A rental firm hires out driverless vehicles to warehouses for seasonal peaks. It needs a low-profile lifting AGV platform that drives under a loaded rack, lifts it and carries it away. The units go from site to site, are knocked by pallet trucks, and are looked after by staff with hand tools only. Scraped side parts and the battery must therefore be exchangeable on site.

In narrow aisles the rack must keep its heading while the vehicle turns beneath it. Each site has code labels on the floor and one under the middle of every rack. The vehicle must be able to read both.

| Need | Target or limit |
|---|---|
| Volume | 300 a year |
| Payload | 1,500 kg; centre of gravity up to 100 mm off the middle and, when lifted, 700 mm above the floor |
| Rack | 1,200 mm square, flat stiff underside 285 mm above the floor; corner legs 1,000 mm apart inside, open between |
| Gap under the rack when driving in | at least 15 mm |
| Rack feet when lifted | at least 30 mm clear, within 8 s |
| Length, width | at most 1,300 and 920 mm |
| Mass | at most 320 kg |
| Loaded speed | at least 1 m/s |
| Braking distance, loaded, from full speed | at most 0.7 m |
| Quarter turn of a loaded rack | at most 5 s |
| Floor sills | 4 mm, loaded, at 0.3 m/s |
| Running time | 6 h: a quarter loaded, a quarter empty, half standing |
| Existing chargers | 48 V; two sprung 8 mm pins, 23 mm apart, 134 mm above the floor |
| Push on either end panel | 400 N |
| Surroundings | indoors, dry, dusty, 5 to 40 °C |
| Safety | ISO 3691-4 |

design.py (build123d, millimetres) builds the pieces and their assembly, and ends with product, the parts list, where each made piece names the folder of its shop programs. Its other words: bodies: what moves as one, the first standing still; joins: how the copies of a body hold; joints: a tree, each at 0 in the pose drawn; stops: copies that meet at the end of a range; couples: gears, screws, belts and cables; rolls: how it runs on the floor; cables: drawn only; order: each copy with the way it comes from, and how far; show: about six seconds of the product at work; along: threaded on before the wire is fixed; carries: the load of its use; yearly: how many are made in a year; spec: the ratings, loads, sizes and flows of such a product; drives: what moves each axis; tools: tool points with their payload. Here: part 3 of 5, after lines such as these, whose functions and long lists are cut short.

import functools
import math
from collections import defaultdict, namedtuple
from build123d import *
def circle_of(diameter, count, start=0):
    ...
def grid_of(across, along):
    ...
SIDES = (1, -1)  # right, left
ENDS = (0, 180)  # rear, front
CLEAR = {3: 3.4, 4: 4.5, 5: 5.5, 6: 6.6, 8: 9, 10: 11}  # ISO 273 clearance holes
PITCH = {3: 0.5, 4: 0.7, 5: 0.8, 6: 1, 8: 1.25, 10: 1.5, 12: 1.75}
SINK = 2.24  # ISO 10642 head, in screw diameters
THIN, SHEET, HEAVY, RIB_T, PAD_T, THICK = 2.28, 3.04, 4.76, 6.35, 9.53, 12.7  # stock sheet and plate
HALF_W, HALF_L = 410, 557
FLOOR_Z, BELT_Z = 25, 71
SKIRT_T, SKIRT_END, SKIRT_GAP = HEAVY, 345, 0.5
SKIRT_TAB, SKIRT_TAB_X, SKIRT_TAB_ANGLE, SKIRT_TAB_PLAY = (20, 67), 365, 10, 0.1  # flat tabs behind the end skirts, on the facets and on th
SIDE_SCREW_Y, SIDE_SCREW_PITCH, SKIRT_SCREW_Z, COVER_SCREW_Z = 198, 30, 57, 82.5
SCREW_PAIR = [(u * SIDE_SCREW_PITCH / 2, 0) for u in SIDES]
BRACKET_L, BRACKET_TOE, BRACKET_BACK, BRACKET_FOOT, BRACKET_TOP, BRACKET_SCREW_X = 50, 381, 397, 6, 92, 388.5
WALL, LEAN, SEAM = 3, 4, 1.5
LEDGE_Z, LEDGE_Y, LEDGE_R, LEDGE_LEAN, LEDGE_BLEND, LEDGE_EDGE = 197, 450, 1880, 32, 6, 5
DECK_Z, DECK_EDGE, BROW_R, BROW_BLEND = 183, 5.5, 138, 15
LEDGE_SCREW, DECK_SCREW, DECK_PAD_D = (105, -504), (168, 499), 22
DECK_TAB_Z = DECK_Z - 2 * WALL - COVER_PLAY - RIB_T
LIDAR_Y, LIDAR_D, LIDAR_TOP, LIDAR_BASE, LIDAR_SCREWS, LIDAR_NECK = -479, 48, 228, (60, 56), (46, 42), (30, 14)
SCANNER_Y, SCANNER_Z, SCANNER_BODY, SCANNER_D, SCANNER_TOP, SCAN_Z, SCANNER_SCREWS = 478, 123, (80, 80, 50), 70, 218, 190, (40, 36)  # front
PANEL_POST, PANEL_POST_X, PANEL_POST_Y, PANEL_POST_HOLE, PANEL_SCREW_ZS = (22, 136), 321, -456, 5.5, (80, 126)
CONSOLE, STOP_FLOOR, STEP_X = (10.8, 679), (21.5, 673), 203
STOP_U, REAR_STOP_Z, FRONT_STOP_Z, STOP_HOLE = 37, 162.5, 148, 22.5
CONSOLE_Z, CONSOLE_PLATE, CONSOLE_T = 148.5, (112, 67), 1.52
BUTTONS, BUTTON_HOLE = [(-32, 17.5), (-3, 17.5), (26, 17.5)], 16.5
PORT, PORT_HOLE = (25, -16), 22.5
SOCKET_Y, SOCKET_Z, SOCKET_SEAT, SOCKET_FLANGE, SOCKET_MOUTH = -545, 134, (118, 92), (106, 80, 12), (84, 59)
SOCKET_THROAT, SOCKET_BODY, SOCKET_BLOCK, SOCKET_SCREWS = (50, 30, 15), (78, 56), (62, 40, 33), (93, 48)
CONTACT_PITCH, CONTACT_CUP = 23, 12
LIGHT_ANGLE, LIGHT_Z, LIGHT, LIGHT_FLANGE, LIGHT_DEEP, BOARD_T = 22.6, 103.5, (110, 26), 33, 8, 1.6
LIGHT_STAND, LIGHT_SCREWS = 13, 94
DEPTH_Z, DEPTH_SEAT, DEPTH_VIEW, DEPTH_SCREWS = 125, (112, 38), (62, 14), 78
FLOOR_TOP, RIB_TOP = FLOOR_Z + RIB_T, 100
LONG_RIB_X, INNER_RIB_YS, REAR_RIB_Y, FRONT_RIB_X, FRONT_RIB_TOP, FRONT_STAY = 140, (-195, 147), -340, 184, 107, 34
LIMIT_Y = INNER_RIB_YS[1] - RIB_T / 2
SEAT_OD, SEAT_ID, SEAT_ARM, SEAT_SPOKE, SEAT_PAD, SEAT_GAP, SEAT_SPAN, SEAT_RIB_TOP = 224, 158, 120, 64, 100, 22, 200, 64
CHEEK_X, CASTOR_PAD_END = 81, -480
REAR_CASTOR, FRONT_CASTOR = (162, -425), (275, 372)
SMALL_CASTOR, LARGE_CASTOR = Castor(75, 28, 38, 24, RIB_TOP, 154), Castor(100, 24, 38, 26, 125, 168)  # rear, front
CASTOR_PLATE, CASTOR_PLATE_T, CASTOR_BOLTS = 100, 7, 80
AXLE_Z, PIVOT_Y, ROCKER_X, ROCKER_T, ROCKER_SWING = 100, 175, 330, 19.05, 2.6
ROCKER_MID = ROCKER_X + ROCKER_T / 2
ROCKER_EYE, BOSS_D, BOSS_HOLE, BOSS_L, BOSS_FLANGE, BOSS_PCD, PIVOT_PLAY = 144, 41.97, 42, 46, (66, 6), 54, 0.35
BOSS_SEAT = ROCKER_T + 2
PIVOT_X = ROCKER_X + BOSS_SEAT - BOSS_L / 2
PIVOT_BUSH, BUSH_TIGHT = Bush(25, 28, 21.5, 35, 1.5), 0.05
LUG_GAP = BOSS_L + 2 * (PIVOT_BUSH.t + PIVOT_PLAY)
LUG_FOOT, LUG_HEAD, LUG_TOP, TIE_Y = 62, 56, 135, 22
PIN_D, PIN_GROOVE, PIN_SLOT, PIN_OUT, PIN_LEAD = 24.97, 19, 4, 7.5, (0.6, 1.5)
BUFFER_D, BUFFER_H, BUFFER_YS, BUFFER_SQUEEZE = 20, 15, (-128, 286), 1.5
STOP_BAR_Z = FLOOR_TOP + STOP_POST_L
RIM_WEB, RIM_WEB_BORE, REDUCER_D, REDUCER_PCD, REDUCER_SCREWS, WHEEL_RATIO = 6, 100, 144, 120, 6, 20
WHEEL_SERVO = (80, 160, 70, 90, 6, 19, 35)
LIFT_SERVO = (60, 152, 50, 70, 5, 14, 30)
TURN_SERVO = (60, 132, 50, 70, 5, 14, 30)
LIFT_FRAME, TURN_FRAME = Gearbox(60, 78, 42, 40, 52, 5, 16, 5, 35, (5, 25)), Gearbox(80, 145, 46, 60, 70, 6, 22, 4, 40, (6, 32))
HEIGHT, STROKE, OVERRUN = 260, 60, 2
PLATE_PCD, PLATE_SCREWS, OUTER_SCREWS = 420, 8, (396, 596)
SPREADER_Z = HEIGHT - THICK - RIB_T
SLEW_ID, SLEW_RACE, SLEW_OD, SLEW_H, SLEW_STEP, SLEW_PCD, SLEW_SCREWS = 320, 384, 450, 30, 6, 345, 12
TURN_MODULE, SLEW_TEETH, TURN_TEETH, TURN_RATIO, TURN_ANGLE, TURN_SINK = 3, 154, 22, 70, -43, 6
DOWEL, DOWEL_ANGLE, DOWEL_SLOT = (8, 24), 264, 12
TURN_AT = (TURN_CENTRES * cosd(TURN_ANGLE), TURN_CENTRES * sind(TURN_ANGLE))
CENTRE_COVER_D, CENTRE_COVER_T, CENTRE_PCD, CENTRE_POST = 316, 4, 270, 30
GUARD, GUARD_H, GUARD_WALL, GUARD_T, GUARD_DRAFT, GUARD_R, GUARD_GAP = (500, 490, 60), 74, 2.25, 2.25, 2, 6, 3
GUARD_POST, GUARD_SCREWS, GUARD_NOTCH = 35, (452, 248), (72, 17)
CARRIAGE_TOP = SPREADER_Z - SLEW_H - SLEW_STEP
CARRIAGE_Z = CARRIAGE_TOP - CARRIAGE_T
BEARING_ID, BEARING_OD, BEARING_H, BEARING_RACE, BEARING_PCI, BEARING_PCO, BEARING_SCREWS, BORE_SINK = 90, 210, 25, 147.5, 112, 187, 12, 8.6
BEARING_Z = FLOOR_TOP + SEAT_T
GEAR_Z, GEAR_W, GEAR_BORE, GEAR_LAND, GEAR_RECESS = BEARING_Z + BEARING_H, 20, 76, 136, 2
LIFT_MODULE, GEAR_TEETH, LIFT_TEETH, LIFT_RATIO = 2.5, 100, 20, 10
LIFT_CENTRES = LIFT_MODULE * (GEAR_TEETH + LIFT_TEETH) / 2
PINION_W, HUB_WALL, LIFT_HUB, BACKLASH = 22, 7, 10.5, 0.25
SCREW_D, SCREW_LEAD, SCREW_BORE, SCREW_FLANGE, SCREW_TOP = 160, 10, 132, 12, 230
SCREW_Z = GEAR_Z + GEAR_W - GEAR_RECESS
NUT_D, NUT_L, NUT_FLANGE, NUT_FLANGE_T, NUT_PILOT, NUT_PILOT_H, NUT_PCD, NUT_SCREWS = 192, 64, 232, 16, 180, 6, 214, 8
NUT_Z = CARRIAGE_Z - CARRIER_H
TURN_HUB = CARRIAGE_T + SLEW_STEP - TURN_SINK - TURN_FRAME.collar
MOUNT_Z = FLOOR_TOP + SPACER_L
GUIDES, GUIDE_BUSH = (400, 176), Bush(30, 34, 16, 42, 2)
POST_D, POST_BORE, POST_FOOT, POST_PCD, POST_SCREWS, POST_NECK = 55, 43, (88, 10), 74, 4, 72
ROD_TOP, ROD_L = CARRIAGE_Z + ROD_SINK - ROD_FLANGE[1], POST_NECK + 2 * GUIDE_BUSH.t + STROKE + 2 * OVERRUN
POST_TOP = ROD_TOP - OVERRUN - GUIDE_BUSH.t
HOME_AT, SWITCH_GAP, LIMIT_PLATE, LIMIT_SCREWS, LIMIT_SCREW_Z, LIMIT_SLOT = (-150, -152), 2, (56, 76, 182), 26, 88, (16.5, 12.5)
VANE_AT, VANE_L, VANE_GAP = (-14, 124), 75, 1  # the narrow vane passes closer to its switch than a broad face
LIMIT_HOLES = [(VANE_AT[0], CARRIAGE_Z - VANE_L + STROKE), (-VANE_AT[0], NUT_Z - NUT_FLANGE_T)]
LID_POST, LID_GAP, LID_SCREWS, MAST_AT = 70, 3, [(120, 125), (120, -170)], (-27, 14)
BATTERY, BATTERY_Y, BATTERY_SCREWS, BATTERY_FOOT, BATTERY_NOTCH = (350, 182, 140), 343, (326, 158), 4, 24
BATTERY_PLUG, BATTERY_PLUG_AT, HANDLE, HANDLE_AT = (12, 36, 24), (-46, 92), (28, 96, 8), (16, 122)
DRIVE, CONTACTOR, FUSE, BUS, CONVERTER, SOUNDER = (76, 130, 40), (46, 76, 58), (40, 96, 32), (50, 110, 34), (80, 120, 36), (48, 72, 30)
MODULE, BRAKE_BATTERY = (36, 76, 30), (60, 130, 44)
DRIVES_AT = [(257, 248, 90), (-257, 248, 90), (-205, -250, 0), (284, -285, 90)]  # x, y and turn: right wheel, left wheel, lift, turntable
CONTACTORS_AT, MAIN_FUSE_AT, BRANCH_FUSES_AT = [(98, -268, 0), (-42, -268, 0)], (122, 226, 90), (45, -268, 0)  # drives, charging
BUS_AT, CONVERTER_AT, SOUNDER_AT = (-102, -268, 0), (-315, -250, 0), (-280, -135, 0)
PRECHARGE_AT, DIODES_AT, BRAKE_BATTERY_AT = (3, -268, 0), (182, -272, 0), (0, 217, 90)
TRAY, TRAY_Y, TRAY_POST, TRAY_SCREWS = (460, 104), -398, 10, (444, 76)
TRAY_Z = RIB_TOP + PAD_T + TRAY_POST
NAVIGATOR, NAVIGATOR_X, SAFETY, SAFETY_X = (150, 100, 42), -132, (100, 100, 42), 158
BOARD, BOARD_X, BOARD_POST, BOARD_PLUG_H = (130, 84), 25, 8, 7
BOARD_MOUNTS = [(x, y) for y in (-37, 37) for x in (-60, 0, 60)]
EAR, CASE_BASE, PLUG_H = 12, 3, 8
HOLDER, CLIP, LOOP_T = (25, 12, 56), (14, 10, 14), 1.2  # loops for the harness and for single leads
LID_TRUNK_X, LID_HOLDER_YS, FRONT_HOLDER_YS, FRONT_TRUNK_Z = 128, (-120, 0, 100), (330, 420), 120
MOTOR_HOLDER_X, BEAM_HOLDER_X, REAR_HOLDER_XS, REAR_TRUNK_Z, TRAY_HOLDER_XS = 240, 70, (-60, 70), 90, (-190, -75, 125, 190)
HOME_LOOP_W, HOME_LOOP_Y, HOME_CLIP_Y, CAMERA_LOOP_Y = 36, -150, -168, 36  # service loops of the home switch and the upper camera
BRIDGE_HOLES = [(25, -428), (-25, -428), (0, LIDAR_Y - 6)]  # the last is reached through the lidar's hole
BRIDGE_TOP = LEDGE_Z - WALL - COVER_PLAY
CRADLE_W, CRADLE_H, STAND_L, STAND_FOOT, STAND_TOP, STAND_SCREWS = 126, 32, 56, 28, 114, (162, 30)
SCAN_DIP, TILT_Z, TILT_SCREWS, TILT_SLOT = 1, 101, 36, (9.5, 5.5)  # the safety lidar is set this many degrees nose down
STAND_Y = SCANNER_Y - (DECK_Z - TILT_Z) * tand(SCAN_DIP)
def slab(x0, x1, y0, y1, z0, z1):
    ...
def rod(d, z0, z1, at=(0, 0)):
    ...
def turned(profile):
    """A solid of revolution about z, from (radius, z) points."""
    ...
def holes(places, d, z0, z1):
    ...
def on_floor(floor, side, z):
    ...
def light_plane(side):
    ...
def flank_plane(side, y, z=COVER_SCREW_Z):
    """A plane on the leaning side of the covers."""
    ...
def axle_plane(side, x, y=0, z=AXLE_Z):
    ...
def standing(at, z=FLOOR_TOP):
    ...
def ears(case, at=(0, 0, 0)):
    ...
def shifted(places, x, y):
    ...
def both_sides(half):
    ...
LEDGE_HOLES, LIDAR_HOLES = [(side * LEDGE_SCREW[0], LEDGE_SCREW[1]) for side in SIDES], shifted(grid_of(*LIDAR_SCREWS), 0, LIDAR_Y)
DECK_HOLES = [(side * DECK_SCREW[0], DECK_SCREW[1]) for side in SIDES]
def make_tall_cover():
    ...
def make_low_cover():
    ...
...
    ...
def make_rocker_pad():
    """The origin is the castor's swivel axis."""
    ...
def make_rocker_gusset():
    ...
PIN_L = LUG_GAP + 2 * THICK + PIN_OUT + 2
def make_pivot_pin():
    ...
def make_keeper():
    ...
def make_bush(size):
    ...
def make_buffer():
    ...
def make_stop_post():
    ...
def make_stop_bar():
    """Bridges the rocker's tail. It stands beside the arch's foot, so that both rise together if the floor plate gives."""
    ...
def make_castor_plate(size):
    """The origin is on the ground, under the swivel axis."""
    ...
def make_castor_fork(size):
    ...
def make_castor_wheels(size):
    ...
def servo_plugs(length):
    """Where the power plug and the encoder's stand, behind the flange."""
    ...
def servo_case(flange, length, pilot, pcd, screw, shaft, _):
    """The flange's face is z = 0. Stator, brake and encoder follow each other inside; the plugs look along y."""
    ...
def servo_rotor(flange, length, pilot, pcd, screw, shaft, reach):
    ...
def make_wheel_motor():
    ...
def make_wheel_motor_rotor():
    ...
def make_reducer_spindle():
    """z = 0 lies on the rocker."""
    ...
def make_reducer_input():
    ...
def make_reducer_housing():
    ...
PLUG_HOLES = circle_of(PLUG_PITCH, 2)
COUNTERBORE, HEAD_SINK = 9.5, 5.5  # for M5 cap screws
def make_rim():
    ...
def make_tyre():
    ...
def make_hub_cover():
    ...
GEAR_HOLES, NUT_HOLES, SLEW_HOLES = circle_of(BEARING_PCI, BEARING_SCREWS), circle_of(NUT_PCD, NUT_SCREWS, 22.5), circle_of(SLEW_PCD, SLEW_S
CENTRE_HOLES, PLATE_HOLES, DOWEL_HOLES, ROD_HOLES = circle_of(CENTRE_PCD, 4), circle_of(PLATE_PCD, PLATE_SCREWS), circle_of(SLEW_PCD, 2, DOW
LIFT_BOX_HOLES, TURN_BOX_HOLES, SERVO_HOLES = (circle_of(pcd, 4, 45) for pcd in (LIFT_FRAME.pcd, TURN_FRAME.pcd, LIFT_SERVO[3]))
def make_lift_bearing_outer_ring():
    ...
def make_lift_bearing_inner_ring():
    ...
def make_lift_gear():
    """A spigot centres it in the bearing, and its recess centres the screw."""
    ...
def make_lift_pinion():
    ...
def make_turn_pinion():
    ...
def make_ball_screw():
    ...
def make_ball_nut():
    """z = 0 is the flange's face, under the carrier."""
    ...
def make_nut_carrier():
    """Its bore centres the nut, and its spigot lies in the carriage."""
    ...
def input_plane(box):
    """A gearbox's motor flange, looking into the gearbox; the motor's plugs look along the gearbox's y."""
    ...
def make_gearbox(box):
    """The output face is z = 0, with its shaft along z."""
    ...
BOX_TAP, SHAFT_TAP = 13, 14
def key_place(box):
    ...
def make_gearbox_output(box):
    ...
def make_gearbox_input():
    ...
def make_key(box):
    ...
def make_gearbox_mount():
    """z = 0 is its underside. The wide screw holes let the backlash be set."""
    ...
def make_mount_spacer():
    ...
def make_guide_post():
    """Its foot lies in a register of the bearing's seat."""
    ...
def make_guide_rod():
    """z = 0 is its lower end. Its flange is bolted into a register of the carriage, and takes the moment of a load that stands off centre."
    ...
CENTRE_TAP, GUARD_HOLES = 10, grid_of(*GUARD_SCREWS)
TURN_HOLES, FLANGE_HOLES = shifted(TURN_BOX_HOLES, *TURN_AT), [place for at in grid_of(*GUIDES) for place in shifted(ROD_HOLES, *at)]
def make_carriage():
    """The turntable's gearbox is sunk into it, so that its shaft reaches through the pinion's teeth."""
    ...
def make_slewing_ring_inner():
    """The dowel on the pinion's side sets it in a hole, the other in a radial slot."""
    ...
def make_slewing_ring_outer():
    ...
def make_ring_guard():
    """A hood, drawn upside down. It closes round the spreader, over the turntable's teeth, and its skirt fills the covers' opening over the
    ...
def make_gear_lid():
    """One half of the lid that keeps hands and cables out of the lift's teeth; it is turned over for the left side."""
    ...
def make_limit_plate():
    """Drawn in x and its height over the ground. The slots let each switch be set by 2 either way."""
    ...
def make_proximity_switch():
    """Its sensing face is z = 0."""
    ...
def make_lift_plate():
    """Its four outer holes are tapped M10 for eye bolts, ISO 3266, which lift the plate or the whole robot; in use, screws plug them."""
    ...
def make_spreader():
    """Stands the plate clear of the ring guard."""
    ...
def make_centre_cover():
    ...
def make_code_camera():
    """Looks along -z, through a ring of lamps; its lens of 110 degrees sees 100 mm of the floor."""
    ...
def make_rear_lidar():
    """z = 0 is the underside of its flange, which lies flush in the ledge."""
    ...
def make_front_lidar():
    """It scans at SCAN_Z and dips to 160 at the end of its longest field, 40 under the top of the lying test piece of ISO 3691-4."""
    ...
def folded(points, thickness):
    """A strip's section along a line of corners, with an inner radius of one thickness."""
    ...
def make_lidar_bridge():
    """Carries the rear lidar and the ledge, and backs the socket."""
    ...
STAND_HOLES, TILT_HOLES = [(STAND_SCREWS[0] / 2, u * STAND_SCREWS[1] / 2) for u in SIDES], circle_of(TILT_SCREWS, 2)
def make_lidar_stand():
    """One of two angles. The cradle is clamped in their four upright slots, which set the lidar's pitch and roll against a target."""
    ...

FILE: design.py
def make_lidar_cradle():
    """Drawn level, at its height over the ground."""
    x, under = (CRADLE_W - SHEET) / 2, SCANNER_Z - SHEET
    with BuildPart() as part:
        with BuildSketch(Plane.XZ):
            add(folded(both_sides([(x, SCANNER_Z - CRADLE_H), (x, SCANNER_Z - SHEET / 2)]), SHEET))
        extrude(amount=STAND_L / 2, both=True)
        add([*holes(grid_of(*SCANNER_SCREWS), CLEAR[4], under, SCANNER_Z), rod(22, under, SCANNER_Z)], mode=Mode.SUBTRACT)
        add([axle_plane(1, 0, 0, TILT_Z) * hole for hole in holes(TILT_HOLES, 5, -CRADLE_W, CRADLE_W)], mode=Mode.SUBTRACT)
    return part.part


def case(size, plugs=(), fins=0):
    """A bought unit's case on a base with two ears; plugs (x, y, width, length) stand on its lid."""
    w, l, h = size
    with BuildPart(mode=Mode.PRIVATE) as part:
        with BuildSketch():
            RectangleRounded(w, l, 4)
        extrude(amount=CASE_BASE)
        with BuildSketch():
            RectangleRounded(w, l - 2 * EAR, 3)
        extrude(amount=h - PLUG_H)
        for x, y, across, along in plugs:
            add(slab(x - across / 2, x + across / 2, y - along / 2, y + along / 2, h - PLUG_H, h))
        for k in range(fins):
            y = (k - (fins - 1) / 2) * 8
            add([slab(side * w / 2 - 3, side * w / 2 + 3, y - 2, y + 2, 2 * CASE_BASE, h - 12) for side in SIDES], mode=Mode.SUBTRACT)
        add(holes(ears(size), CLEAR[4], 0, CASE_BASE), mode=Mode.SUBTRACT)
    return part.part


def make_servo_drive():
    return case(DRIVE, [(0, 38, 70, 16), (0, -38, 70, 16)], 10)


def make_contactor():
    return case(CONTACTOR, [(0, 14, 18, 14), (0, -14, 18, 14), (17, 0, 8, 16)])


def make_main_fuse():
    return case(FUSE, [(0, 24, 24, 16), (0, -24, 24, 16)])


def make_branch_fuses():
    return case(FUSE, [(0, 24, 36, 16), (0, -24, 36, 16)])


def make_module():
    return case(MODULE, [(0, 17, 30, 14), (0, -17, 30, 14)])


def make_brake_battery():
    return case(BRAKE_BATTERY, [(0, 40, 30, 14)])


def make_bus_block():
    return case(BUS, [(-12, 0, 16, 78), (12, 0, 16, 78)])


def make_converter():
    return case(CONVERTER, [(0, 36, 50, 14), (0, -36, 50, 14)], 9)


def make_sounder():
    return case(SOUNDER, [(0, 0, 30, 30)])


def make_navigator():
    return case(NAVIGATOR, [(0, 28, 136, 14), (0, -28, 136, 14)], 8)


def make_safety_controller():
    return case(SAFETY, [(0, 28, 86, 14), (0, -28, 86, 14)])


def make_cable_loop(size):
    """The cables run along y."""
    w, l, h = size
    with BuildPart() as part:
        with BuildSketch(Plane.XZ):
            RectangleRounded(w, h, 3)
            RectangleRounded(w - 2 * LOOP_T, h - 2 * LOOP_T, 3 - LOOP_T, mode=Mode.SUBTRACT)
        extrude(amount=l / 2, both=True)
    return part.part


MAST_CLIP = (4, 10, 9)  # cable, width, reach from the screw


def make_mast_clip():
    """The cable runs along y."""
    d, wide, reach = MAST_CLIP
    with BuildPart() as part:
        with BuildSketch(Plane.XZ):
            with Locations((-wide / 2, 0)):
                Rectangle(wide / 2 + reach, LOOP_T, align=Align.MIN)
            with Locations((reach, d / 2 + LOOP_T)):
                Circle(d / 2 + LOOP_T)
                Circle(d / 2 + 0.1, mode=Mode.SUBTRACT)
        extrude(amount=wide / 2, both=True)
        Hole(CLEAR[4] / 2)
    return part.part


def make_battery():
    """With the lift up and the low cover off, it is raised by its handles and drawn out sideways, over a rocker. Power plug on the right, data on the left."""
    (w, l, h), (out, long, thick) = BATTERY, HANDLE
    with BuildPart() as part:
        with BuildSketch():
            RectangleRounded(w, l, 6)
        extrude(amount=h)
        with BuildSketch(Plane.XY.offset(BATTERY_FOOT)):
            with GridLocations(w, l, 2, 2):
                RectangleRounded(2 * BATTERY_NOTCH, 2 * BATTERY_NOTCH, 6)
        extrude(amount=h, mode=Mode.SUBTRACT)
        with BuildSketch(Plane.XY.offset(HANDLE_AT[1])):
            with Locations((0, HANDLE_AT[0])):
                RectangleRounded(w + 2 * out, long, 1.5 * thick)
                RectangleRounded(w + 2 * (out - thick), long - 2 * thick, thick / 2, mode=Mode.SUBTRACT)
        extrude(amount=thick)
        with Locations(*[(side * (w + BATTERY_PLUG[0]) / 2, *BATTERY_PLUG_AT) for side in SIDES]):
            Box(*BATTERY_PLUG)
        add(holes(grid_of(*BATTERY_SCREWS), CLEAR[6], 0, BATTERY_FOOT), mode=Mode.SUBTRACT)
    return part.part


TRAY_CASE_HOLES = ears(NAVIGATOR, (NAVIGATOR_X, 0, 0)) + ears(SAFETY, (SAFETY_X, 0, 0))
BOARD_HOLES = shifted(BOARD_MOUNTS, BOARD_X, 0)


def make_tray():
    with BuildPart() as part:
        with BuildSketch():
            RectangleRounded(*TRAY, 5)
            for places, d in ((grid_of(*TRAY_SCREWS), CLEAR[4]), (TRAY_CASE_HOLES, 4), (BOARD_HOLES, 3)):
                with Locations(*places):
                    Circle(d / 2, mode=Mode.SUBTRACT)
        extrude(amount=HEAVY)
    return part.part


def make_interface_board():
    with BuildPart() as part:
        with BuildSketch():
            Rectangle(*BOARD)
            with Locations(*BOARD_MOUNTS):
                Circle(3.2 / 2, mode=Mode.SUBTRACT)
        extrude(amount=BOARD_T)
    return part.part


# ---------------------------------------------------------------- standard parts

HEADS = {3: (5.5, 5.7, 2.5, 2), 4: (7, 7.6, 3, 2.5), 5: (8.5, 9.5, 4, 3), 6: (10, 10.5, 5, 4), 8: (13, 14, 6, 5), 10: (16, 17.5, 8, 6)}  # cap head, button head, their keys

@functools.cache
def make_screw(name):
    """A screw by its standard's name; its shank points to -z."""
    kind, size = name.split()
    d, length = map(float, size.lstrip("M").split("x"))
    cap, button, big_key, key = HEADS[round(d)]
    r = d / 2
    shank = [(0, -length), (r - 0.1 * d, -length), (r, 0.1 * d - length)]
    head, top, key = {"ISO4762": ([(r, 0), (cap / 2, 0), (cap / 2, 0.9 * d), (cap / 2 - 0.1 * d, d)], d, big_key),
                      "ISO7380": ([(r, 0), (button / 2, 0), (button / 2, 0.08 * d), (0.45 * button, 0.22 * d), (0.34 * button, 0.43 * d), (0.2 * button, 0.55 * d)], 0.55 * d, key),
                      "ISO10642": ([(r, r - SINK * r), (SINK * r, 0)], 0, key),
                      "ISO4026": ([(r, 0)], 0, r),
                      "TAPPING": ([(r, 0), (0.95 * d, 0), (0.95 * d, 0.48 * d), (0.62 * d, 0.83 * d)], 0.83 * d, key)}[kind]
    with BuildPart(mode=Mode.PRIVATE) as part:
        add(turned([*shank, *head, (0, top)]))
        with BuildSketch(Plane.XY.offset(top)):
            RegularPolygon(key / 2, 6, major_radius=False)
        extrude(amount=-0.42 * d, mode=Mode.SUBTRACT)
    return part.part


def make_washer(bore, outside, thickness):
    with BuildPart() as part:
        add(rod(outside, 0, thickness) - rod(bore, 0, thickness))
    return part.part


def make_dowel():
    with BuildPart() as part:
        add(rod(DOWEL[0], 0, DOWEL[1]))
        chamfer(part.edges().filter_by(GeomType.CIRCLE), DOWEL[0] / 10)
    return part.part


def make_standoff(d, length):
    """Its stud is one and a half diameters long, its female thread two."""
    flats, undercut = HEADS[d][0], 1.5 * PITCH[d]
    with BuildPart() as part:
        add(rod(1.18 * flats, 0, length))
        chamfer(part.edges().filter_by(GeomType.CIRCLE), 0.08 * flats)
        with BuildSketch():
            RegularPolygon(flats / 2, 6, major_radius=False, rotation=30)
        extrude(amount=length, mode=Mode.INTERSECT)
        add(rod(d, length - 2 * d, length), mode=Mode.SUBTRACT)
        add([rod(d - 1.3 * PITCH[d], -undercut, 0), rod(d, -1.5 * d, -undercut)])
        chamfer(part.edges().group_by(Axis.Z)[0], 0.6 * PITCH[d])
    return part.part


# ---------------------------------------------------------------- places

def lengthwise(x, thickness, y=0, z=0):
    return Plane((x - thickness / 2, y, z), (0, 1, 0), (1, 0, 0)).location


def crosswise(y, thickness, x=0, z=0):
    return Plane((x, y + thickness / 2, z), (1, 0, 0), (0, -1, 0)).location


def handed(side, x, y, z, thickness):
    """A flat piece on the right, or turned over on the left."""
    return Pos(x, y, z) if side > 0 else Pos(-x, y, z + thickness) * Rot(0, 180, 0)


def on(base, places, z=0, flip=False):
    """Places on a plane or in a piece; flipped, a screw goes in from below."""
    base = base.location if isinstance(base, Plane) else base
    return [base * Pos(x, y, z) * Rot(180 * flip, 0, 0) for x, y in places]


def each(bases, places=((0, 0),), z=0, flip=False):
    return [place for base in bases for place in on(base, places, z, flip)]


def mesh_angle(toward, teeth, pinion_teeth):
    return toward + 180 + (toward * teeth + 180) / pinion_teeth


WORLD = Location()
AXLES, HUBS, REDUCERS = ([axle_plane(side, x).location for side in SIDES] for x in (ROCKER_X, HALF_W, ROCKER_X + ROCKER_T))
PIVOTS = [axle_plane(side, PIVOT_X, PIVOT_Y).location for side in SIDES]
BOSSES = each(PIVOTS, z=BOSS_L / 2, flip=True)
CRADLE = Pos(0, STAND_Y, TILT_Z) * Rot(-SCAN_DIP, 0, 0) * Pos(0, 0, -TILT_Z)
TILT_CLAMPS = each([CRADLE * axle_plane(side, CRADLE_W / 2 + THIN, 0, TILT_Z).location for side in SIDES], TILT_HOLES)
LIFT_BOX = Plane((0, -LIFT_CENTRES, MOUNT_Z + THICK), (0, -1, 0), (0, 0, -1)).location
TURN_BOX = Pos(*TURN_AT, CARRIAGE_Z + TURN_SINK)
LIFT_SHAFT = LIFT_BOX * Rot(0, 0, -90 - mesh_angle(-90, GEAR_TEETH, LIFT_TEETH))
TURN_SHAFT = TURN_BOX * Rot(0, 0, mesh_angle(TURN_ANGLE, SLEW_TEETH, TURN_TEETH))
SHAFTS, BOXES = [LIFT_SHAFT, TURN_SHAFT], [LIFT_FRAME, TURN_FRAME]
PINION_ENDS = [shaft * Pos(0, 0, box.collar + hub + PINION_W) for shaft, box, hub in zip(SHAFTS, BOXES, (LIFT_HUB, TURN_HUB))]
MOTORS = [LIFT_BOX * input_plane(LIFT_FRAME).location, TURN_BOX * input_plane(TURN_FRAME).location * Rot(0, 0, 180)]
POSTS = on(WORLD, grid_of(*GUIDES))
FLANKS = [flank_plane(side, way * SIDE_SCREW_Y).location for way in (-1, 1) for side in SIDES]
STOPS = [Rot(0, 0, end) * place for end, z in zip(ENDS, (REAR_STOP_Z, FRONT_STOP_Z)) for place in stop_places(z)]
OVALS = [beside_stop(side, REAR_STOP_Z) for side in SIDES]
ISOLATOR, RELEASE = (Rot(0, 0, 180) * place for place, _ in FRONT_FITTINGS)
LIGHTS = [Rot(0, 0, end) * light_plane(side).location for end in ENDS for side in SIDES]
DESK, SCREEN, SOCKET = on_floor(CONSOLE, 1, CONSOLE_Z).location, on_floor(CONSOLE, -1, CONSOLE_Z).location, socket_plane().location
DEPTH = Rot(0, 0, 180) * crosswise(SOCKET_Y, 0, z=DEPTH_Z)
LIMITS = crosswise(LIMIT_Y, 0)
SWITCH_YS = (VANE_AT[1] + 5 + VANE_GAP, math.sqrt((NUT_FLANGE / 2) ** 2 - LIMIT_HOLES[1][0] ** 2) + SWITCH_GAP)
SWITCHES = [crosswise(y, 0, x, z) for (x, z), y in zip(LIMIT_HOLES, SWITCH_YS)] + [Pos(*HOME_AT, CARRIAGE_TOP + SLEW_STEP - SWITCH_GAP)]
PANEL_SEATS = [Rot(0, 0, end) * PANEL_SEAT.location for end in ENDS]
SKIRT_PLACES = [Rot(0, 0, end) * seat.location for end in ENDS for seat in SKIRT_SEATS]
STUDS = on(SOCKET, CONTACTS, -SOCKET_BLOCK[2], True)
ON_TRAY = Pos(0, TRAY_Y, TRAY_Z + HEAVY)
CENTRE_Z, GUARD_TOP = CARRIAGE_TOP + CENTRE_POST, CARRIAGE_TOP + GUARD_POST + GUARD_T
LID_TOP, MAST_TOP = FLOOR_TOP + LID_POST + THIN, FLOOR_TOP + 2 * LID_POST
STOP_WASHER_T, END_WASHER_T, M5_WASHER_T, M6_WASHER_T, M6_NUT_T = 4, 2, 1, 1.6, 5.2
LUGS = [stud * Pos(0, 0, M6_WASHER_T + M6_NUT_T) * Rot(0, 0, 90) for stud in STUDS]

# The harness runs through holders, each with the piece that it sticks to: power along the right gear lid, signals along the left. Clips hold the ends of the leads that move
ALONG_X, HALF_HOLDER = Rot(0, 0, 90), HOLDER[0] / 2
GEARBOX_CLIP_X, GEARBOX_CLIP_Z = -(LIFT_FRAME.width + CLIP[0]) / 2, MOUNT_Z + THICK + LIFT_FRAME.height - CLIP[2] / 2
CARRIAGE_CLIP_X, CARRIAGE_CLIP_Z = GEARBOX_CLIP_X - HOME_LOOP_W, CARRIAGE_Z - CLIP[2] / 2
HOLDERS = [
    *[(Pos(side * LID_TRUNK_X, y, LID_TOP + HALF_HOLDER) * Rot(0, 90, 0), f"Gear lid-{k + 1}") for k, side in enumerate(SIDES) for y in LID_HOLDER_YS],
    *[(Pos(side * (FRONT_RIB_X + RIB_T / 2 + HALF_HOLDER), y, FRONT_TRUNK_Z), f"Front rib-{k + 1}") for k, side in enumerate(SIDES) for y in FRONT_HOLDER_YS],
    *[(Pos(side * BEAM_HOLDER_X, PIVOT_Y + THICK / 2 + HALF_HOLDER, RIB_TOP + 8) * ALONG_X, "Cross beam-1") for side in SIDES],
    *[(Pos(side * MOTOR_HOLDER_X, PIVOT_Y, RIB_TOP + HOLDER[2] / 2), "Cross beam-1") for side in SIDES],
    *[(Pos(x, y + way * (RIB_T / 2 + HALF_HOLDER), REAR_TRUNK_Z) * ALONG_X, host) for y, way, host in ((INNER_RIB_YS[0], -1, "Inner rib-1"), (REAR_RIB_Y, 1, "Rear rib-1")) for x in REAR_HOLDER_XS],
    *[(ON_TRAY * Pos(x, 0, NAVIGATOR[2] - PLUG_H + HOLDER[2] / 2) * ALONG_X, "Safety controller-1" if x > 0 else "Navigation controller-1") for x in TRAY_HOLDER_XS],
    (standing(DRIVES_AT[3], FLOOR_TOP + DRIVE[2] - PLUG_H + HOLDER[2] / 2) * Pos(-16, 0), "Servo drive-4"),
]
CLIPS = [
    *[(motor * Pos(way * (10 + CLIP[1]), (size[0] + CLIP[2]) / 2, z) * Rot(90, 0, 0) * ALONG_X, host)
      for motor, size, way, host in ((AXLES[0], WHEEL_SERVO, 1, "Wheel motor-1"), (AXLES[1], WHEEL_SERVO, -1, "Wheel motor-2"), (MOTORS[1], TURN_SERVO, -1, "Turn motor-1")) for z in servo_plugs(size[1])],
    *[(AXLES[k] * Pos(-side * (10 + CLIP[1]), (WHEEL_SERVO[0] + CLIP[2]) / 2, servo_plugs(WHEEL_SERVO[1])[1]) * Rot(90, 0, 0) * ALONG_X, f"Wheel motor-{k + 1}") for k, side in enumerate(SIDES)],
    (Pos(CARRIAGE_CLIP_X, HOME_CLIP_Y, CARRIAGE_CLIP_Z), "Carriage-1"), (Pos(GEARBOX_CLIP_X, HOME_CLIP_Y, GEARBOX_CLIP_Z), "Lift gearbox-1"),
]
MAST_HEAD = Pos(*MAST_AT, MAST_TOP)
MAST_CLIP_X, MAST_CLIP_Z = MAST_AT[0] + MAST_CLIP[2], MAST_TOP + LOOP_T + MAST_CLIP[0] / 2

SCREWS = {
    "Castor bolt": "ISO4762 M8x16", "Reducer screw": "ISO4762 M8x30", "Wheel motor screw": "ISO4762 M6x20", "Wheel screw": "ISO4762 M5x20", "Grease plug": "ISO4026 M6x6",
    "Keeper screw": "ISO4762 M5x12", "Bearing screw": "ISO4762 M8x25", "Gear screw": "ISO4762 M8x45", "Nut screw": "ISO4762 M8x60", "Slewing ring screw": "ISO4762 M8x35",
    "Lift gearbox screw": "ISO4762 M5x16", "Turn gearbox screw": "ISO7380 M6x25", "Small motor screw": "ISO4762 M5x16", "Lift pinion screw": "ISO7380 M5x12", "Mount screw": "ISO4762 M6x80",
    "Post screw": "ISO4762 M8x20", "Rod screw": "ISO10642 M8x20", "Rod stop screw": "ISO7380 M10x16", "Plate screw": "ISO10642 M10x35", "Outer plate screw": "ISO10642 M10x12",
    "Centre cover screw": "ISO10642 M4x10", "Upper camera screw": "ISO10642 M4x10", "Floor camera screw": "ISO10642 M4x12", "Limit plate screw": "ISO4762 M5x12",
    "Battery screw": "ISO4762 M6x10", "Case screw": "ISO7380 M4x8", "Tray screw": "ISO7380 M4x10", "Controller screw": "ISO7380 M4x8", "Board screw": "ISO7380 M3x6",
    "Arch screw": "ISO4762 M5x10", "Bracket screw": "ISO4762 M5x12", "Skirt screw": "ISO10642 M5x12", "Cover screw": "ISO7380 M4x10", "Ledge screw": "ISO7380 M4x8",
    "Stand screw": "ISO7380 M5x8", "Rear lidar screw": "ISO10642 M3x8", "Front lidar screw": "ISO7380 M4x8", "Depth camera screw": "ISO7380 M3x8", "Socket screw": "TAPPING 2.9x9.5",
    "Turn pinion screw": "ISO7380 M6x16", "Guard screw": "ISO7380 M4x8", "Lid screw": "ISO7380 M4x8", "Bridge screw": "ISO4762 M5x10", "Panel screw": "TAPPING 4.2x16", "Light screw": "TAPPING 2.9x9.5",
    "End skirt screw": "ISO7380 M5x10", "Boss screw": "ISO4762 M6x20", "Mast screw": "ISO7380 M4x8", "Stop bar screw": "ISO4762 M8x100", "Tilt screw": "ISO4762 M5x8", "Deck screw": "ISO7380 M4x8",
}


def screws(name, places):
    return [place * make_screw(SCREWS[name]) for place in places]


def copies(piece, places):
    return [place * piece for place in places]


if __name__ == "__main__":
    assembly = Compound(children=[
        Pos(0, 0, FLOOR_Z) * make_floor_plate(),  # Floor plate-1
        Pos(0, 0, FLOOR_TOP) * make_bearing_seat(),  # Bearing seat-1
        crosswise(PIVOT_Y, THICK) * make_cross_beam(),  # Cross beam-1
        *copies(make_pivot_lug(), [pivot * Pos(0, 0, z) for pivot in PIVOTS for z in (-LUG_GAP / 2 - THICK, LUG_GAP / 2)]),  # Pivot lug
        *copies(make_lug_tie(), [Pos(side * PIVOT_X, 0) * crosswise(PIVOT_Y + u * TIE_Y, THICK) for side in SIDES for u in SIDES]),  # Lug tie
        *copies(make_long_rib(), [lengthwise(side * LONG_RIB_X, RIB_T) for side in SIDES]),  # Long rib
        *copies(make_inner_rib(), [crosswise(y, RIB_T) for y in INNER_RIB_YS]),  # Inner rib
        crosswise(-(SEAT_OD + RIB_T) / 2, RIB_T) * make_seat_rib(),  # Seat rib-1
        crosswise(REAR_RIB_Y, RIB_T) * make_rear_rib(),  # Rear rib-1
        *copies(make_front_rib(), [lengthwise(side * FRONT_RIB_X, RIB_T) for side in SIDES]),  # Front rib
        *copies(make_deck_tab(), [handed(side, *DECK_SCREW, DECK_TAB_Z, RIB_T) for side in SIDES]),  # Deck tab
        *copies(make_cheek(), [lengthwise(side * (REAR_CASTOR[0] + u * CHEEK_X), RIB_T) for side in SIDES for u in SIDES]),  # Cheek
        *copies(make_castor_pad(), [handed(side, *REAR_CASTOR, RIB_TOP, PAD_T) for side in SIDES]),  # Castor pad
        *copies(make_panel_post(), each(PANEL_SEATS, [(side * PANEL_POST_X, 0) for side in SIDES], -RIB_T)),  # Panel post
        *copies(make_skirt_tab(), each(SKIRT_PLACES, z=-THIN - SKIRT_TAB_PLAY - RIB_T)),  # Skirt tab
        *copies(make_end_skirt(), [Rot(0, 0, end) for end in ENDS]),  # End skirt
        *screws("End skirt screw", each(SKIRT_PLACES, [(0, SKIRT_SCREW_Z)])),  # End skirt screw
        *copies(make_bumper(), [Rot(0, 0, end) for end in ENDS]),  # Bumper
        *copies(make_buffer(), on(WORLD, FLOOR_TAPS["buffer"], FLOOR_TOP)),  # Rocker buffer
        *copies(make_stop_post(), on(WORLD, FLOOR_TAPS["stop"], FLOOR_TOP)),  # Stop post
        *copies(make_stop_bar(), [Pos(side * ROCKER_MID, BUFFER_YS[0], STOP_BAR_Z) for side in SIDES]),  # Stop bar
        *screws("Stop bar screw", on(WORLD, FLOOR_TAPS["stop"], STOP_BAR_Z + THICK)),  # Stop bar screw

        *copies(make_castor_plate(SMALL_CASTOR), on(WORLD, CASTORS[:2])),  # Castor plate
        *copies(make_castor_fork(SMALL_CASTOR), on(WORLD, CASTORS[:2])),  # Castor fork
        *copies(make_castor_wheels(SMALL_CASTOR), on(WORLD, CASTORS[:2])),  # Castor wheels
        *copies(make_castor_plate(LARGE_CASTOR), on(WORLD, CASTORS[2:])),  # Front castor plate
        *copies(make_castor_fork(LARGE_CASTOR), on(WORLD, CASTORS[2:])),  # Front castor fork
        *copies(make_castor_wheels(LARGE_CASTOR), on(WORLD, CASTORS[2:])),  # Front castor wheels
        *screws("Castor bolt", each([Pos(*at, size.height) for at, size in zip(CASTORS, CASTOR_SIZES)], CASTOR_HOLES, -CASTOR_PLATE_T, True)),  # Castor bolt

        *copies(make_rocker_plate(), [lengthwise(side * ROCKER_MID, ROCKER_T, z=AXLE_Z) for side in SIDES]),  # Rocker plate
        *copies(make_rocker_boss(), BOSSES),  # Rocker boss
        *screws("Boss screw", each(BOSSES, BOSS_HOLES, BOSS_SEAT + BOSS_FLANGE[1])),  # Boss screw
        *copies(make_rocker_pad(), on(WORLD, CASTORS[2:], LARGE_CASTOR.height)),  # Rocker pad
        *copies(make_rocker_gusset(), [Pos(side * ROCKER_X, FRONT_CASTOR[1], LARGE_CASTOR.height + THICK) * Rot(0, 0, 90 - 90 * side) * crosswise(0, THICK) for side in SIDES]),  # Rocker gusset
        *copies(make_bush(PIVOT_BUSH), [pivot * Rot(turn, 0, 0) * Pos(0, 0, BOSS_L / 2) for pivot in PIVOTS for turn in (0, 180)]),  # Pivot bush
        *copies(make_pivot_pin(), each(PIVOTS, z=LUG_GAP / 2 + THICK + PIN_OUT - (PIN_SLOT - SHEET) / 2 - PIN_L)),  # Pivot pin
        *copies(make_keeper(), each(PIVOTS, z=LUG_GAP / 2 + THICK)),  # Keeper
        *screws("Keeper screw", each(PIVOTS, KEEPER_HOLES, LUG_GAP / 2 + THICK + SHEET)),  # Keeper screw
        *copies(make_wheel_motor(), AXLES),  # Wheel motor
        *copies(make_wheel_motor_rotor(), AXLES),  # Wheel motor rotor
        *screws("Wheel motor screw", each(AXLES, MOTOR_HOLES, -8, True)),  # Wheel motor screw
        *copies(make_reducer_spindle(), REDUCERS),  # Wheel reducer spindle
        *copies(make_reducer_input(), REDUCERS),  # Wheel reducer input
        *copies(make_reducer_housing(), REDUCERS),  # Wheel reducer housing
        *screws("Reducer screw", each(AXLES, REDUCER_HOLES, 0, True)),  # Reducer screw
        *copies(make_rim(), HUBS),  # Rim
        *copies(make_tyre(), HUBS),  # Tyre
        *copies(make_hub_cover(), HUBS),  # Hub cover
        *screws("Wheel screw", each(HUBS, WHEEL_HOLES, -HEAD_SINK)),  # Wheel screw
        *screws("Grease plug", each(HUBS, PLUG_HOLES, -1)),  # Grease plug

        Pos(0, 0, BEARING_Z) * make_lift_bearing_outer_ring(),  # Lift bearing outer ring-1
        Pos(0, 0, BEARING_Z) * make_lift_bearing_inner_ring(),  # Lift bearing inner ring-1
        *screws("Bearing screw", on(WORLD, BEARING_HOLES, GEAR_Z - BORE_SINK)),  # Bearing screw
        Pos(0, 0, GEAR_Z) * make_lift_gear(),  # Lift gear-1
        Pos(0, 0, SCREW_Z) * make_ball_screw(),  # Ball screw-1
        Pos(0, 0, NUT_Z) * make_ball_nut(),  # Ball nut-1
        Pos(0, 0, NUT_Z) * make_nut_carrier(),  # Nut carrier-1
        *screws("Gear screw", on(WORLD, GEAR_HOLES, SCREW_Z + SCREW_FLANGE)),  # Gear screw
        *copies(make_mount_spacer(), on(WORLD, FLOOR_TAPS["mount"], FLOOR_TOP)),  # Mount spacer
        Pos(0, -LIFT_CENTRES, MOUNT_Z) * make_gearbox_mount(),  # Gearbox mount-1
        *copies(make_washer(6.4, 12, M6_WASHER_T), on(WORLD, FLOOR_TAPS["mount"], MOUNT_Z + THICK)),  # Mount washer
        *screws("Mount screw", on(WORLD, FLOOR_TAPS["mount"], MOUNT_Z + THICK + M6_WASHER_T)),  # Mount screw
        *copies(make_standoff(4, LID_POST), on(WORLD, FLOOR_TAPS["lid"][:-1], FLOOR_TOP)),  # Lid standoff
        *copies(make_standoff(4, LID_POST), [Pos(*MAST_AT, z) for z in (FLOOR_TOP, MAST_TOP - LID_POST)]),  # Cable mast
        MAST_HEAD * make_mast_clip(),  # Mast clip-1
        *screws("Mast screw", each([MAST_HEAD], z=LOOP_T)),  # Mast screw
        *copies(make_gear_lid(), [handed(side, 0, 0, FLOOR_TOP + LID_POST, THIN) for side in SIDES]),  # Gear lid
        *screws("Lid screw", on(WORLD, FLOOR_TAPS["lid"][:-1], LID_TOP)),  # Lid screw
        LIFT_BOX * make_gearbox(LIFT_FRAME),  # Lift gearbox-1
        MOTORS[0] * make_gearbox_input(),  # Lift gearbox input-1
        LIFT_SHAFT * make_gearbox_output(LIFT_FRAME),  # Lift gearbox output-1
        *screws("Lift gearbox screw", on(LIFT_BOX, LIFT_BOX_HOLES, THICK - HEAD_SINK)),  # Lift gearbox screw
        LIFT_SHAFT * key_place(LIFT_FRAME) * make_key(LIFT_FRAME),  # Lift key-1
        LIFT_SHAFT * Pos(0, 0, LIFT_FRAME.collar) * make_lift_pinion(),  # Lift pinion-1
        PINION_ENDS[0] * make_washer(5.5, 22, END_WASHER_T),  # Lift pinion washer-1
        *screws("Lift pinion screw", each(PINION_ENDS[:1], z=END_WASHER_T)),  # Lift pinion screw
        MOTORS[0] * servo_case(*LIFT_SERVO),  # Lift motor-1
        MOTORS[0] * servo_rotor(*LIFT_SERVO),  # Lift motor rotor-1
        TURN_BOX * make_gearbox(TURN_FRAME),  # Turn gearbox-1
        MOTORS[1] * make_gearbox_input(),  # Turn gearbox input-1
        TURN_SHAFT * make_gearbox_output(TURN_FRAME),  # Turn gearbox output-1
        *screws("Turn gearbox screw", on(WORLD, TURN_HOLES, CARRIAGE_TOP)),  # Turn gearbox screw
        TURN_SHAFT * key_place(TURN_FRAME) * make_key(TURN_FRAME),  # Turn key-1
        TURN_SHAFT * Pos(0, 0, TURN_FRAME.collar) * make_turn_pinion(),  # Turn pinion-1
        PINION_ENDS[1] * make_washer(6.6, 30, END_WASHER_T),  # Turn pinion washer-1
        *screws("Turn pinion screw", each(PINION_ENDS[1:], z=END_WASHER_T)),  # Turn pinion screw
        MOTORS[1] * servo_case(*TURN_SERVO),  # Turn motor-1
        MOTORS[1] * servo_rotor(*TURN_SERVO),  # Turn motor rotor-1
        *screws("Small motor screw", each(MOTORS, SERVO_HOLES, -8, True)),  # Small motor screw

        *copies(make_guide_post(), each(POSTS, z=BEARING_Z)),  # Guide post
        *screws("Post screw", on(WORLD, POST_HOLES, BEARING_Z + POST_FOOT[1])),  # Post screw
        *copies(make_bush(GUIDE_BUSH), each(POSTS, z=POST_TOP)),  # Upper guide bush
        *copies(make_bush(GUIDE_BUSH), each(POSTS, z=POST_TOP - POST_NECK, flip=True)),  # Lower guide bush
        *copies(make_guide_rod(), each(POSTS, z=ROD_TOP - ROD_L)),  # Guide rod
        *copies(make_washer(10.5, 40, STOP_WASHER_T), each(POSTS, z=ROD_TOP - ROD_L - STOP_WASHER_T)),  # Stop washer
        *screws("Rod stop screw", each(POSTS, z=ROD_TOP - ROD_L - STOP_WASHER_T, flip=True)),  # Rod stop screw
        Pos(0, 0, CARRIAGE_Z) * make_carriage(),  # Carriage-1
        *screws("Rod screw", on(WORLD, FLANGE_HOLES, CARRIAGE_TOP)),  # Rod screw
        *screws("Nut screw", on(WORLD, NUT_HOLES, CARRIAGE_TOP)),  # Nut screw
        Pos(*VANE_AT, CARRIAGE_Z) * Rot(180, 0, 0) * make_standoff(5, VANE_L),  # Limit vane-1
        *copies(make_standoff(4, GUARD_POST), on(WORLD, GUARD_HOLES, CARRIAGE_TOP)),  # Guard standoff
        Pos(0, 0, GUARD_TOP) * Rot(0, 180, 0) * make_ring_guard(),  # Ring guard-1
        *screws("Guard screw", on(WORLD, GUARD_HOLES, GUARD_TOP)),  # Guard screw
        *copies(make_dowel(), on(WORLD, DOWEL_HOLES, CARRIAGE_TOP - DOWEL[1] / 2)),  # Dowel
        Pos(0, 0, CARRIAGE_TOP) * make_slewing_ring_inner(),  # Slewing ring inner-1
        Pos(0, 0, CARRIAGE_TOP) * make_slewing_ring_outer(),  # Slewing ring outer-1
        *screws("Slewing ring screw", on(WORLD, SLEW_HOLES, CARRIAGE_TOP + SLEW_H - BORE_SINK)),  # Slewing ring screw
        *copies(make_standoff(4, CENTRE_POST), on(WORLD, CENTRE_HOLES, CARRIAGE_TOP)),  # Centre standoff
        Pos(0, 0, CENTRE_Z) * make_centre_cover(),  # Centre cover-1
        *screws("Centre cover screw", on(WORLD, CENTRE_HOLES, CENTRE_Z + CENTRE_COVER_T)),  # Centre cover screw
        Pos(0, 0, SPREADER_Z) * make_spreader(),  # Spreader-1
        Pos(0, 0, HEIGHT - THICK) * make_lift_plate(),  # Lift plate-1
        *screws("Plate screw", on(WORLD, PLATE_HOLES, HEIGHT)),  # Plate screw
        *screws("Outer plate screw", on(WORLD, grid_of(*OUTER_SCREWS), HEIGHT)),  # Outer plate screw

        *copies(make_code_camera(), [Pos(0, 0, FLOOR_TOP) * Rot(0, 0, 90), Pos(0, 0, CENTRE_Z) * Rot(180, 0, 0)]),  # Code camera
        *screws("Floor camera screw", on(WORLD, FLOOR_CAMERA_HOLES, FLOOR_Z, True)),  # Floor camera screw
        *screws("Upper camera screw", on(WORLD, CAMERA_HOLES, CENTRE_Z + CENTRE_COVER_T)),  # Upper camera screw
        LIMITS * make_limit_plate(),  # Limit plate-1
        *screws("Limit plate screw", on(LIMITS, LIMIT_PLATE_HOLES, SHEET)),  # Limit plate screw
        *copies(make_proximity_switch(), SWITCHES),  # Proximity switch
        *copies(nut(12, 18, 6), [*on(LIMITS, LIMIT_HOLES, -6), *on(LIMITS, LIMIT_HOLES, SHEET), Pos(*HOME_AT, CARRIAGE_Z - 6)]),  # Switch nut
        *copies(make_cable_loop(HOLDER), [place for place, _ in HOLDERS]),  # Cable holder
        *copies(make_cable_loop(CLIP), [place for place, _ in CLIPS]),  # Cable clip

        Pos(0, BATTERY_Y, FLOOR_TOP) * make_battery(),  # Battery-1
        *screws("Battery screw", on(WORLD, FLOOR_TAPS["battery"], FLOOR_TOP + BATTERY_FOOT)),  # Battery screw
        *copies(make_servo_drive(), map(standing, DRIVES_AT)),  # Servo drive
        *copies(make_contactor(), map(standing, CONTACTORS_AT)),  # Contactor
        standing(MAIN_FUSE_AT) * make_main_fuse(),  # Main fuse-1
        standing(BRANCH_FUSES_AT) * make_branch_fuses(),  # Branch fuses-1
        standing(PRECHARGE_AT) * make_module(),  # Precharge relay-1
        standing(DIODES_AT) * make_module(),  # Diode module-1
        standing(BRAKE_BATTERY_AT) * make_brake_battery(),  # Brake battery-1
        standing(BUS_AT) * make_bus_block(),  # Bus block-1
        standing(CONVERTER_AT) * make_converter(),  # Converter-1
        standing(SOUNDER_AT) * make_sounder(),  # Sounder-1
        *screws("Case screw", on(WORLD, FLOOR_TAPS["case"], FLOOR_TOP + CASE_BASE)),  # Case screw
        *copies(make_standoff(4, TRAY_POST), on(Pos(0, TRAY_Y), grid_of(*TRAY_SCREWS), TRAY_Z - TRAY_POST)),  # Tray standoff
        Pos(0, TRAY_Y, TRAY_Z) * make_tray(),  # Tray-1
        *screws("Tray screw", on(ON_TRAY, grid_of(*TRAY_SCREWS))),  # Tray screw
        ON_TRAY * Pos(NAVIGATOR_X, 0) * make_navigator(),  # Navigation controller-1
        ON_TRAY * Pos(SAFETY_X, 0) * make_safety_controller(),  # Safety controller-1
        *screws("Controller screw", on(ON_TRAY, TRAY_CASE_HOLES, CASE_BASE)),  # Controller screw
        *copies(make_standoff(3, BOARD_POST), on(ON_TRAY, BOARD_HOLES)),  # Board standoff
        ON_TRAY * Pos(BOARD_X, 0, BOARD_POST) * make_interface_board(),  # Interface board-1
        *screws("Board screw", on(ON_TRAY, BOARD_HOLES, BOARD_POST + BOARD_T)),  # Board screw
        WORLD * make_lidar_bridge(),  # Lidar bridge-1
        *screws("Bridge screw", on(WORLD, BRIDGE_HOLES, FLOOR_TOP + HEAVY)),  # Bridge screw
        *copies(make_lidar_stand(), [Pos(0, STAND_Y) * Rot(0, 0, turn) for turn in (0, 180)]),  # Lidar stand
        CRADLE * make_lidar_cradle(),  # Lidar cradle-1
        *copies(make_washer(5.3, 10, M5_WASHER_T), TILT_CLAMPS),  # Tilt washer
        *screws("Tilt screw", each(TILT_CLAMPS, z=M5_WASHER_T)),  # Tilt screw
        *screws("Stand screw", on(WORLD, FLOOR_TAPS["stand"], FLOOR_TOP + THIN)),  # Stand screw
        Pos(0, LIDAR_Y, BRIDGE_TOP) * make_rear_lidar(),  # Rear lidar-1
        *screws("Rear lidar screw", on(WORLD, LIDAR_HOLES, BRIDGE_TOP + WALL)),  # Rear lidar screw
        CRADLE * Pos(0, 0, SCANNER_Z) * make_front_lidar(),  # Front lidar-1
        *screws("Front lidar screw", on(CRADLE, grid_of(*SCANNER_SCREWS), SCANNER_Z - SHEET, True)),  # Front lidar screw

        *copies(make_wheel_arch(), [Rot(0, 0, turn) for turn in (0, 180)]),  # Wheel arch
        *copies(make_arch_stay(), [Rot(0, 0, turn) for turn in (0, 180)]),  # Arch stay
        *screws("Arch screw", on(WORLD, FLOOR_TAPS["stay"], FLOOR_TOP + HEAVY)),  # Arch screw
        *copies(make_cover_bracket(), [Pos(0, way * SIDE_SCREW_Y) * Rot(0, 0, 90 - 90 * side) for way in (-1, 1) for side in SIDES]),  # Cover bracket
        *screws("Bracket screw", on(WORLD, FLOOR_TAPS["bracket"], FLOOR_TOP + BRACKET_FOOT)),  # Bracket screw
        *copies(make_side_skirt(), [axle_plane(side, HALF_W - SKIRT_T, 0, 0).location for side in SIDES]),  # Side skirt
        *copies(make_mirrored_side_skirt(), [axle_plane(side, HALF_W - SKIRT_T, 0, 0).location for side in SIDES]),  # Mirrored side skirt
        *screws("Skirt screw", each([axle_plane(side, HALF_W, way * SIDE_SCREW_Y, SKIRT_SCREW_Z) for side in SIDES for way in (-1, 1)], SCREW_PAIR)),  # Skirt screw
        WORLD * make_tall_cover(),  # Tall cover-1
        WORLD * make_low_cover(),  # Low cover-1
        *copies(make_cover_pad(), each(FLANKS, z=-2 * WALL)),  # Cover pad
        *screws("Cover screw", each(FLANKS, SCREW_PAIR, -WALL)),  # Cover screw
        *screws("Ledge screw", on(WORLD, LEDGE_HOLES, LEDGE_Z)),  # Ledge screw
        *copies(make_deck_pad(), on(WORLD, DECK_HOLES, DECK_Z - 2 * WALL)),  # Deck pad
        *screws("Deck screw", on(WORLD, DECK_HOLES, DECK_Z - WALL)),  # Deck screw
        WORLD * make_rear_panel(),  # Rear panel-1
        Rot(0, 0, 180) * make_front_panel(),  # Front panel-1
        *screws("Panel screw", each(PANEL_SEATS, PANEL_HOLES, -RIB_T, True)),  # Panel screw
        SOCKET * make_socket_body(),  # Socket body-1
        *copies(make_socket_contact(), on(SOCKET, CONTACTS, -SOCKET_THROAT[2] - CONTACT_CUP)),  # Socket contact
        *copies(make_washer(6.4, 12, M6_WASHER_T), STUDS),  # Contact washer
        *copies(nut(6, 10, M6_NUT_T), each(STUDS, z=M6_WASHER_T) + each(LUGS, z=LUG_T)),  # Contact nut
        *copies(make_cable_lug(), LUGS),  # Cable lug
        *screws("Socket screw", on(SOCKET, grid_of(*SOCKET_SCREWS), -WALL, True)),  # Socket screw
        DESK * make_button_plate(),  # Button plate-1
        DESK * Pos(*BUTTONS[0], CONSOLE_T) * make_button(),  # Power button-1
        *copies(make_button(), on(DESK, BUTTONS[1:], CONSOLE_T)),  # Push button
        RELEASE * make_release_button(),  # Release button-1
        *copies(nut(16, 19, 3), [*on(DESK, BUTTONS, -WALL - 3), RELEASE * Pos(0, 0, -WALL - 3)]),  # Button nut
        DESK * Pos(*PORT, CONSOLE_T) * make_pendant_port(),  # Pendant port-1
        DESK * Pos(*PORT, -WALL - 4) * nut(22, 26, 4),  # Port nut-1
        ISOLATOR * Pos(0, 0, -WALL) * make_isolator(),  # Battery isolator-1
        ISOLATOR * nut(22, 26, 4),  # Isolator nut-1
        SCREEN * make_display(),  # Display-1
        *copies(make_oval_cap(), OVALS),  # Oval cap
        *copies(make_antenna(), each(OVALS, z=-WALL)),  # Antenna
        *copies(make_stop_body(), STOPS),  # Emergency stop body
        *copies(make_stop_ring(), STOPS),  # Emergency stop ring
        *copies(make_stop_head(), STOPS),  # Emergency stop head
        *copies(nut(22, 26, 6), each(STOPS, z=-WALL - 6)),  # Emergency stop nut
        *copies(make_stop_contacts(), STOPS),  # Emergency stop contacts
        *copies(make_lens(), LIGHTS),  # Lens
        *copies(make_light_board(), each(LIGHTS, z=-LIGHT_STAND - BOARD_T)),  # Light board
        *screws("Light screw", each(LIGHTS, LIGHT_HOLES, -LIGHT_STAND - BOARD_T, True)),  # Light screw
        DEPTH * Pos(0, 0, -WALL) * make_depth_camera(),  # Depth camera-1
        *screws("Depth camera screw", on(DEPTH, [(u * DEPTH_SCREWS / 2, 0) for u in SIDES])),  # Depth camera screw
    ])


# ---------------------------------------------------------------- product

def named(piece, count, first=1):
    return [f"{piece}-{k}" for k in range(first, first + count)]


def share(k, *items):
    """The k-th of each piece, or the k-th set of (piece, count)."""
    return [name for item in items for piece, count in [item if isinstance(item, tuple) else (item, 1)] for name in named(piece, count, k * count + 1)]


def made(material, finish, *names):
    return {name: {"folder": name.lower().replace(" ", "_"), "material": material, "finish": finish} for name in names}


def bought(what, material, finish, grams, threads=None):
    return {"bought": what, "material": material, "finish": finish, "grams": grams, **({"threads": threads} if threads else {})}


def tapped(places, d, z0, z1, base=WORLD):
    return [{"male": False, "d": d, "pitch": PITCH[d], "from": point(base, x, y, z0), "to": point(base, x, y, z1)} for x, y in places]


def thread(male, d, pitch, z0, z1):
    return [{"male": male, "d": d, "pitch": pitch, "from": [0, 0, z0], "to": [0, 0, z1]}]


def point(base, x=0, y=0, z=0):
    return [round(v, 3) for v in (base * Pos(x, y, z)).position]


def way_of(base, z=1):
    return [round(v, 4) for v in (base * Pos(0, 0, z)).position - base.position]


def put(names, way=(0, 0, 1), travel=220):
    return {"put": names if isinstance(names, list) else [names], "from": list(way), "travel": travel}


def gearbox_threads(box):
    return tapped(circle_of(box.pcd, 4, 45), box.screw, 0, -BOX_TAP) + tapped(SERVO_HOLES, 5, 0, BOX_TAP, input_plane(box).location)


def shaft_thread(box):
    return thread(False, box.screw, PITCH[box.screw], box.end, box.end - SHAFT_TAP)


def standoff(d, length, grams, material="brass", finish="brass"):
    return bought(f"male-female hexagon standoff M{d} x {length} + {1.5 * d:g}, {HEADS[d][0]} across flats, {material}", material, finish, grams,
                  thread(True, d, PITCH[d], -1.5 * PITCH[d], -1.5 * d) + thread(False, d, PITCH[d], length, length - 2 * d))


DOWN, HANDS = (0, 0, -1), ("right", "left")
CORNERS = ("rear right", "rear left", "front right", "front left")
FRAME_GREY, COVER_WHITE, PANEL_GREY = "#33353a paint", "#d2d4dc plastic", "#26272b plastic"
WHEEL_MOTOR = "servo motor 48 V 1 kW 3.2 N m 3000 rpm, 80 flange, with sin/cos safety encoder (PL d, two outputs) and 4 N m spring brake"
LIFT_MOTOR = "servo motor 48 V 600 W 1.91 N m 3000 rpm, 60 flange, with absolute encoder and 2 N m spring brake"
TURN_MOTOR = "servo motor 48 V 400 W 1.27 N m 3000 rpm, 60 flange, with absolute encoder and 1.5 N m spring brake"
REDUCER = f"two-stage planetary wheel reducer {WHEEL_RATIO}:1, 120 N m, with wheel bearings for 8 kN and lip seal"
LIFT_GEARBOX = f"right-angle planetary gearbox {LIFT_RATIO}:1, {LIFT_FRAME.width} frame, 25 N m"
TURN_GEARBOX = f"right-angle planetary gearbox {TURN_RATIO}:1, {TURN_FRAME.width} frame, 120 N m, 190 N m peak, output on taper roller bearings for 4 kN"
BALL_SCREW = f"hollow ball screw and nut {SCREW_D} x {SCREW_LEAD} with wipers, four turns of balls, dynamic 100 kN, static 480 kN"
LIFT_BEARING = "bolted crossed roller bearing 90 x 210 x 25, static 76.8 kN"
SLEWING_RING = f"sealed four-point slewing ring bearing {SLEW_ID} x 468 x 36, {SLEW_TEETH} outer teeth of module {TURN_MODULE}, static 350 kN"
CASTOR = "low twin-wheel swivel castor 75, plate 100 x 100, polyurethane, 500 kg"
BIG_CASTOR = "low twin-wheel swivel castor 100, plate 100 x 100, polyurethane, 700 kg"
STOP = "low-profile emergency stop button 22 mm, 31 mm head, 30 high, 27 deep, twist release, 2 NC"
BUSHES = [bought(f"flanged composite bush {size.bore} x {size.outside} x {size.length}, flange {size.flange}", "mild steel strip with sintered bronze and PTFE lining", "tin-plated steel", grams)
          for size, grams in ((PIVOT_BUSH, 24), (GUIDE_BUSH, 32))]

PIECES = {
    **made("structural steel S355", FRAME_GREY, "Floor plate", "Bearing seat", "Cross beam", "Pivot lug", "Lug tie", "Long rib", "Inner rib", "Seat rib", "Rear rib", "Front rib", "Cheek", "Castor pad",
           "Panel post", "Skirt tab", "Deck tab", "Rocker plate", "Rocker pad", "Rocker gusset"),
    **made("mild steel S235", "#3c3f47 paint", "End skirt", "Side skirt", "Mirrored side skirt"),
    **made("mild steel S235", "zinc steel", "Keeper", "Limit plate", "Lidar bridge", "Lidar stand", "Lidar cradle", "Mount spacer", "Arch stay", "Stop post", "Stop bar"),
    **made("structural steel S355", "#6d6e73 paint", "Lift plate"),
    **made("alloy steel 42CrMo4", "blackened steel", "Pivot pin", "Lift gear"),
    **made("case-hardening steel 16MnCr5", "steel", "Lift pinion", "Turn pinion"),
    **made("steel C45", "blackened steel", "Rocker boss"),
    **made("alloy steel 42CrMo4", "chrome", "Guide rod"),
    **made("rubber PU", "#e8801e rubber", "Tyre"),  # polyurethane of 92 Shore A, which carries 7 kN at this size
    **made("aluminium 6061-T6", "#26272b paint", "Hub cover", "Rim"),
    **made("aluminium 6061-T6", "aluminium", "Carriage", "Nut carrier", "Guide post", "Gearbox mount"),
    **made("aluminium 6063-T6", "aluminium", "Cover bracket"),
    **made("aluminium 5052-H32", "aluminium", "Tray", "Gear lid", "Spreader"),
    **made("aluminium 5052-H32", "#2c2e33 paint", "Button plate"),
    **made("ABS", COVER_WHITE, "Tall cover", "Low cover", "Cover pad", "Deck pad"),
    **made("ABS", "#e6e6f2 plastic", "Centre cover"),
    **made("PC-ABS", PANEL_GREY, "Rear panel", "Front panel"),
    **made("ABS", PANEL_GREY, "Oval cap", "Wheel arch", "Ring guard"),
    **made("PC-ABS V0", PANEL_GREY, "Socket body"),
    **made("PC", "#c8f7bc plastic", "Lens"),
    **made("brass C360", "silver", "Socket contact"),
    **made("FR4", "green", "Interface board", "Light board"),
    **{name: {"bought": size} for name, size in SCREWS.items()},
    **{name: {"bought": SCREWS[name], "finish": "zinc steel"} for name in ("Plate screw", "Outer plate screw", "Cover screw", "Skirt screw", "End skirt screw", "Ledge screw", "Deck screw", "Centre cover screw", "Upper camera screw")},
    "Switch nut": {"bought": "ISO4035 M12x1"}, "Dowel": {"bought": "ISO2338 8x24"},
    "Contact nut": {"bought": "ISO4032 M6"}, "Contact washer": {"bought": "ISO7089 M6"}, "Mount washer": {"bought": "ISO7089 M6"}, "Tilt washer": {"bought": "ISO7089 M5"},
    "Cable lug": bought("ring terminal 10 mm2, M6, with a shrunk sleeve on its barrel", "copper, tinned", "tin", 3.6),
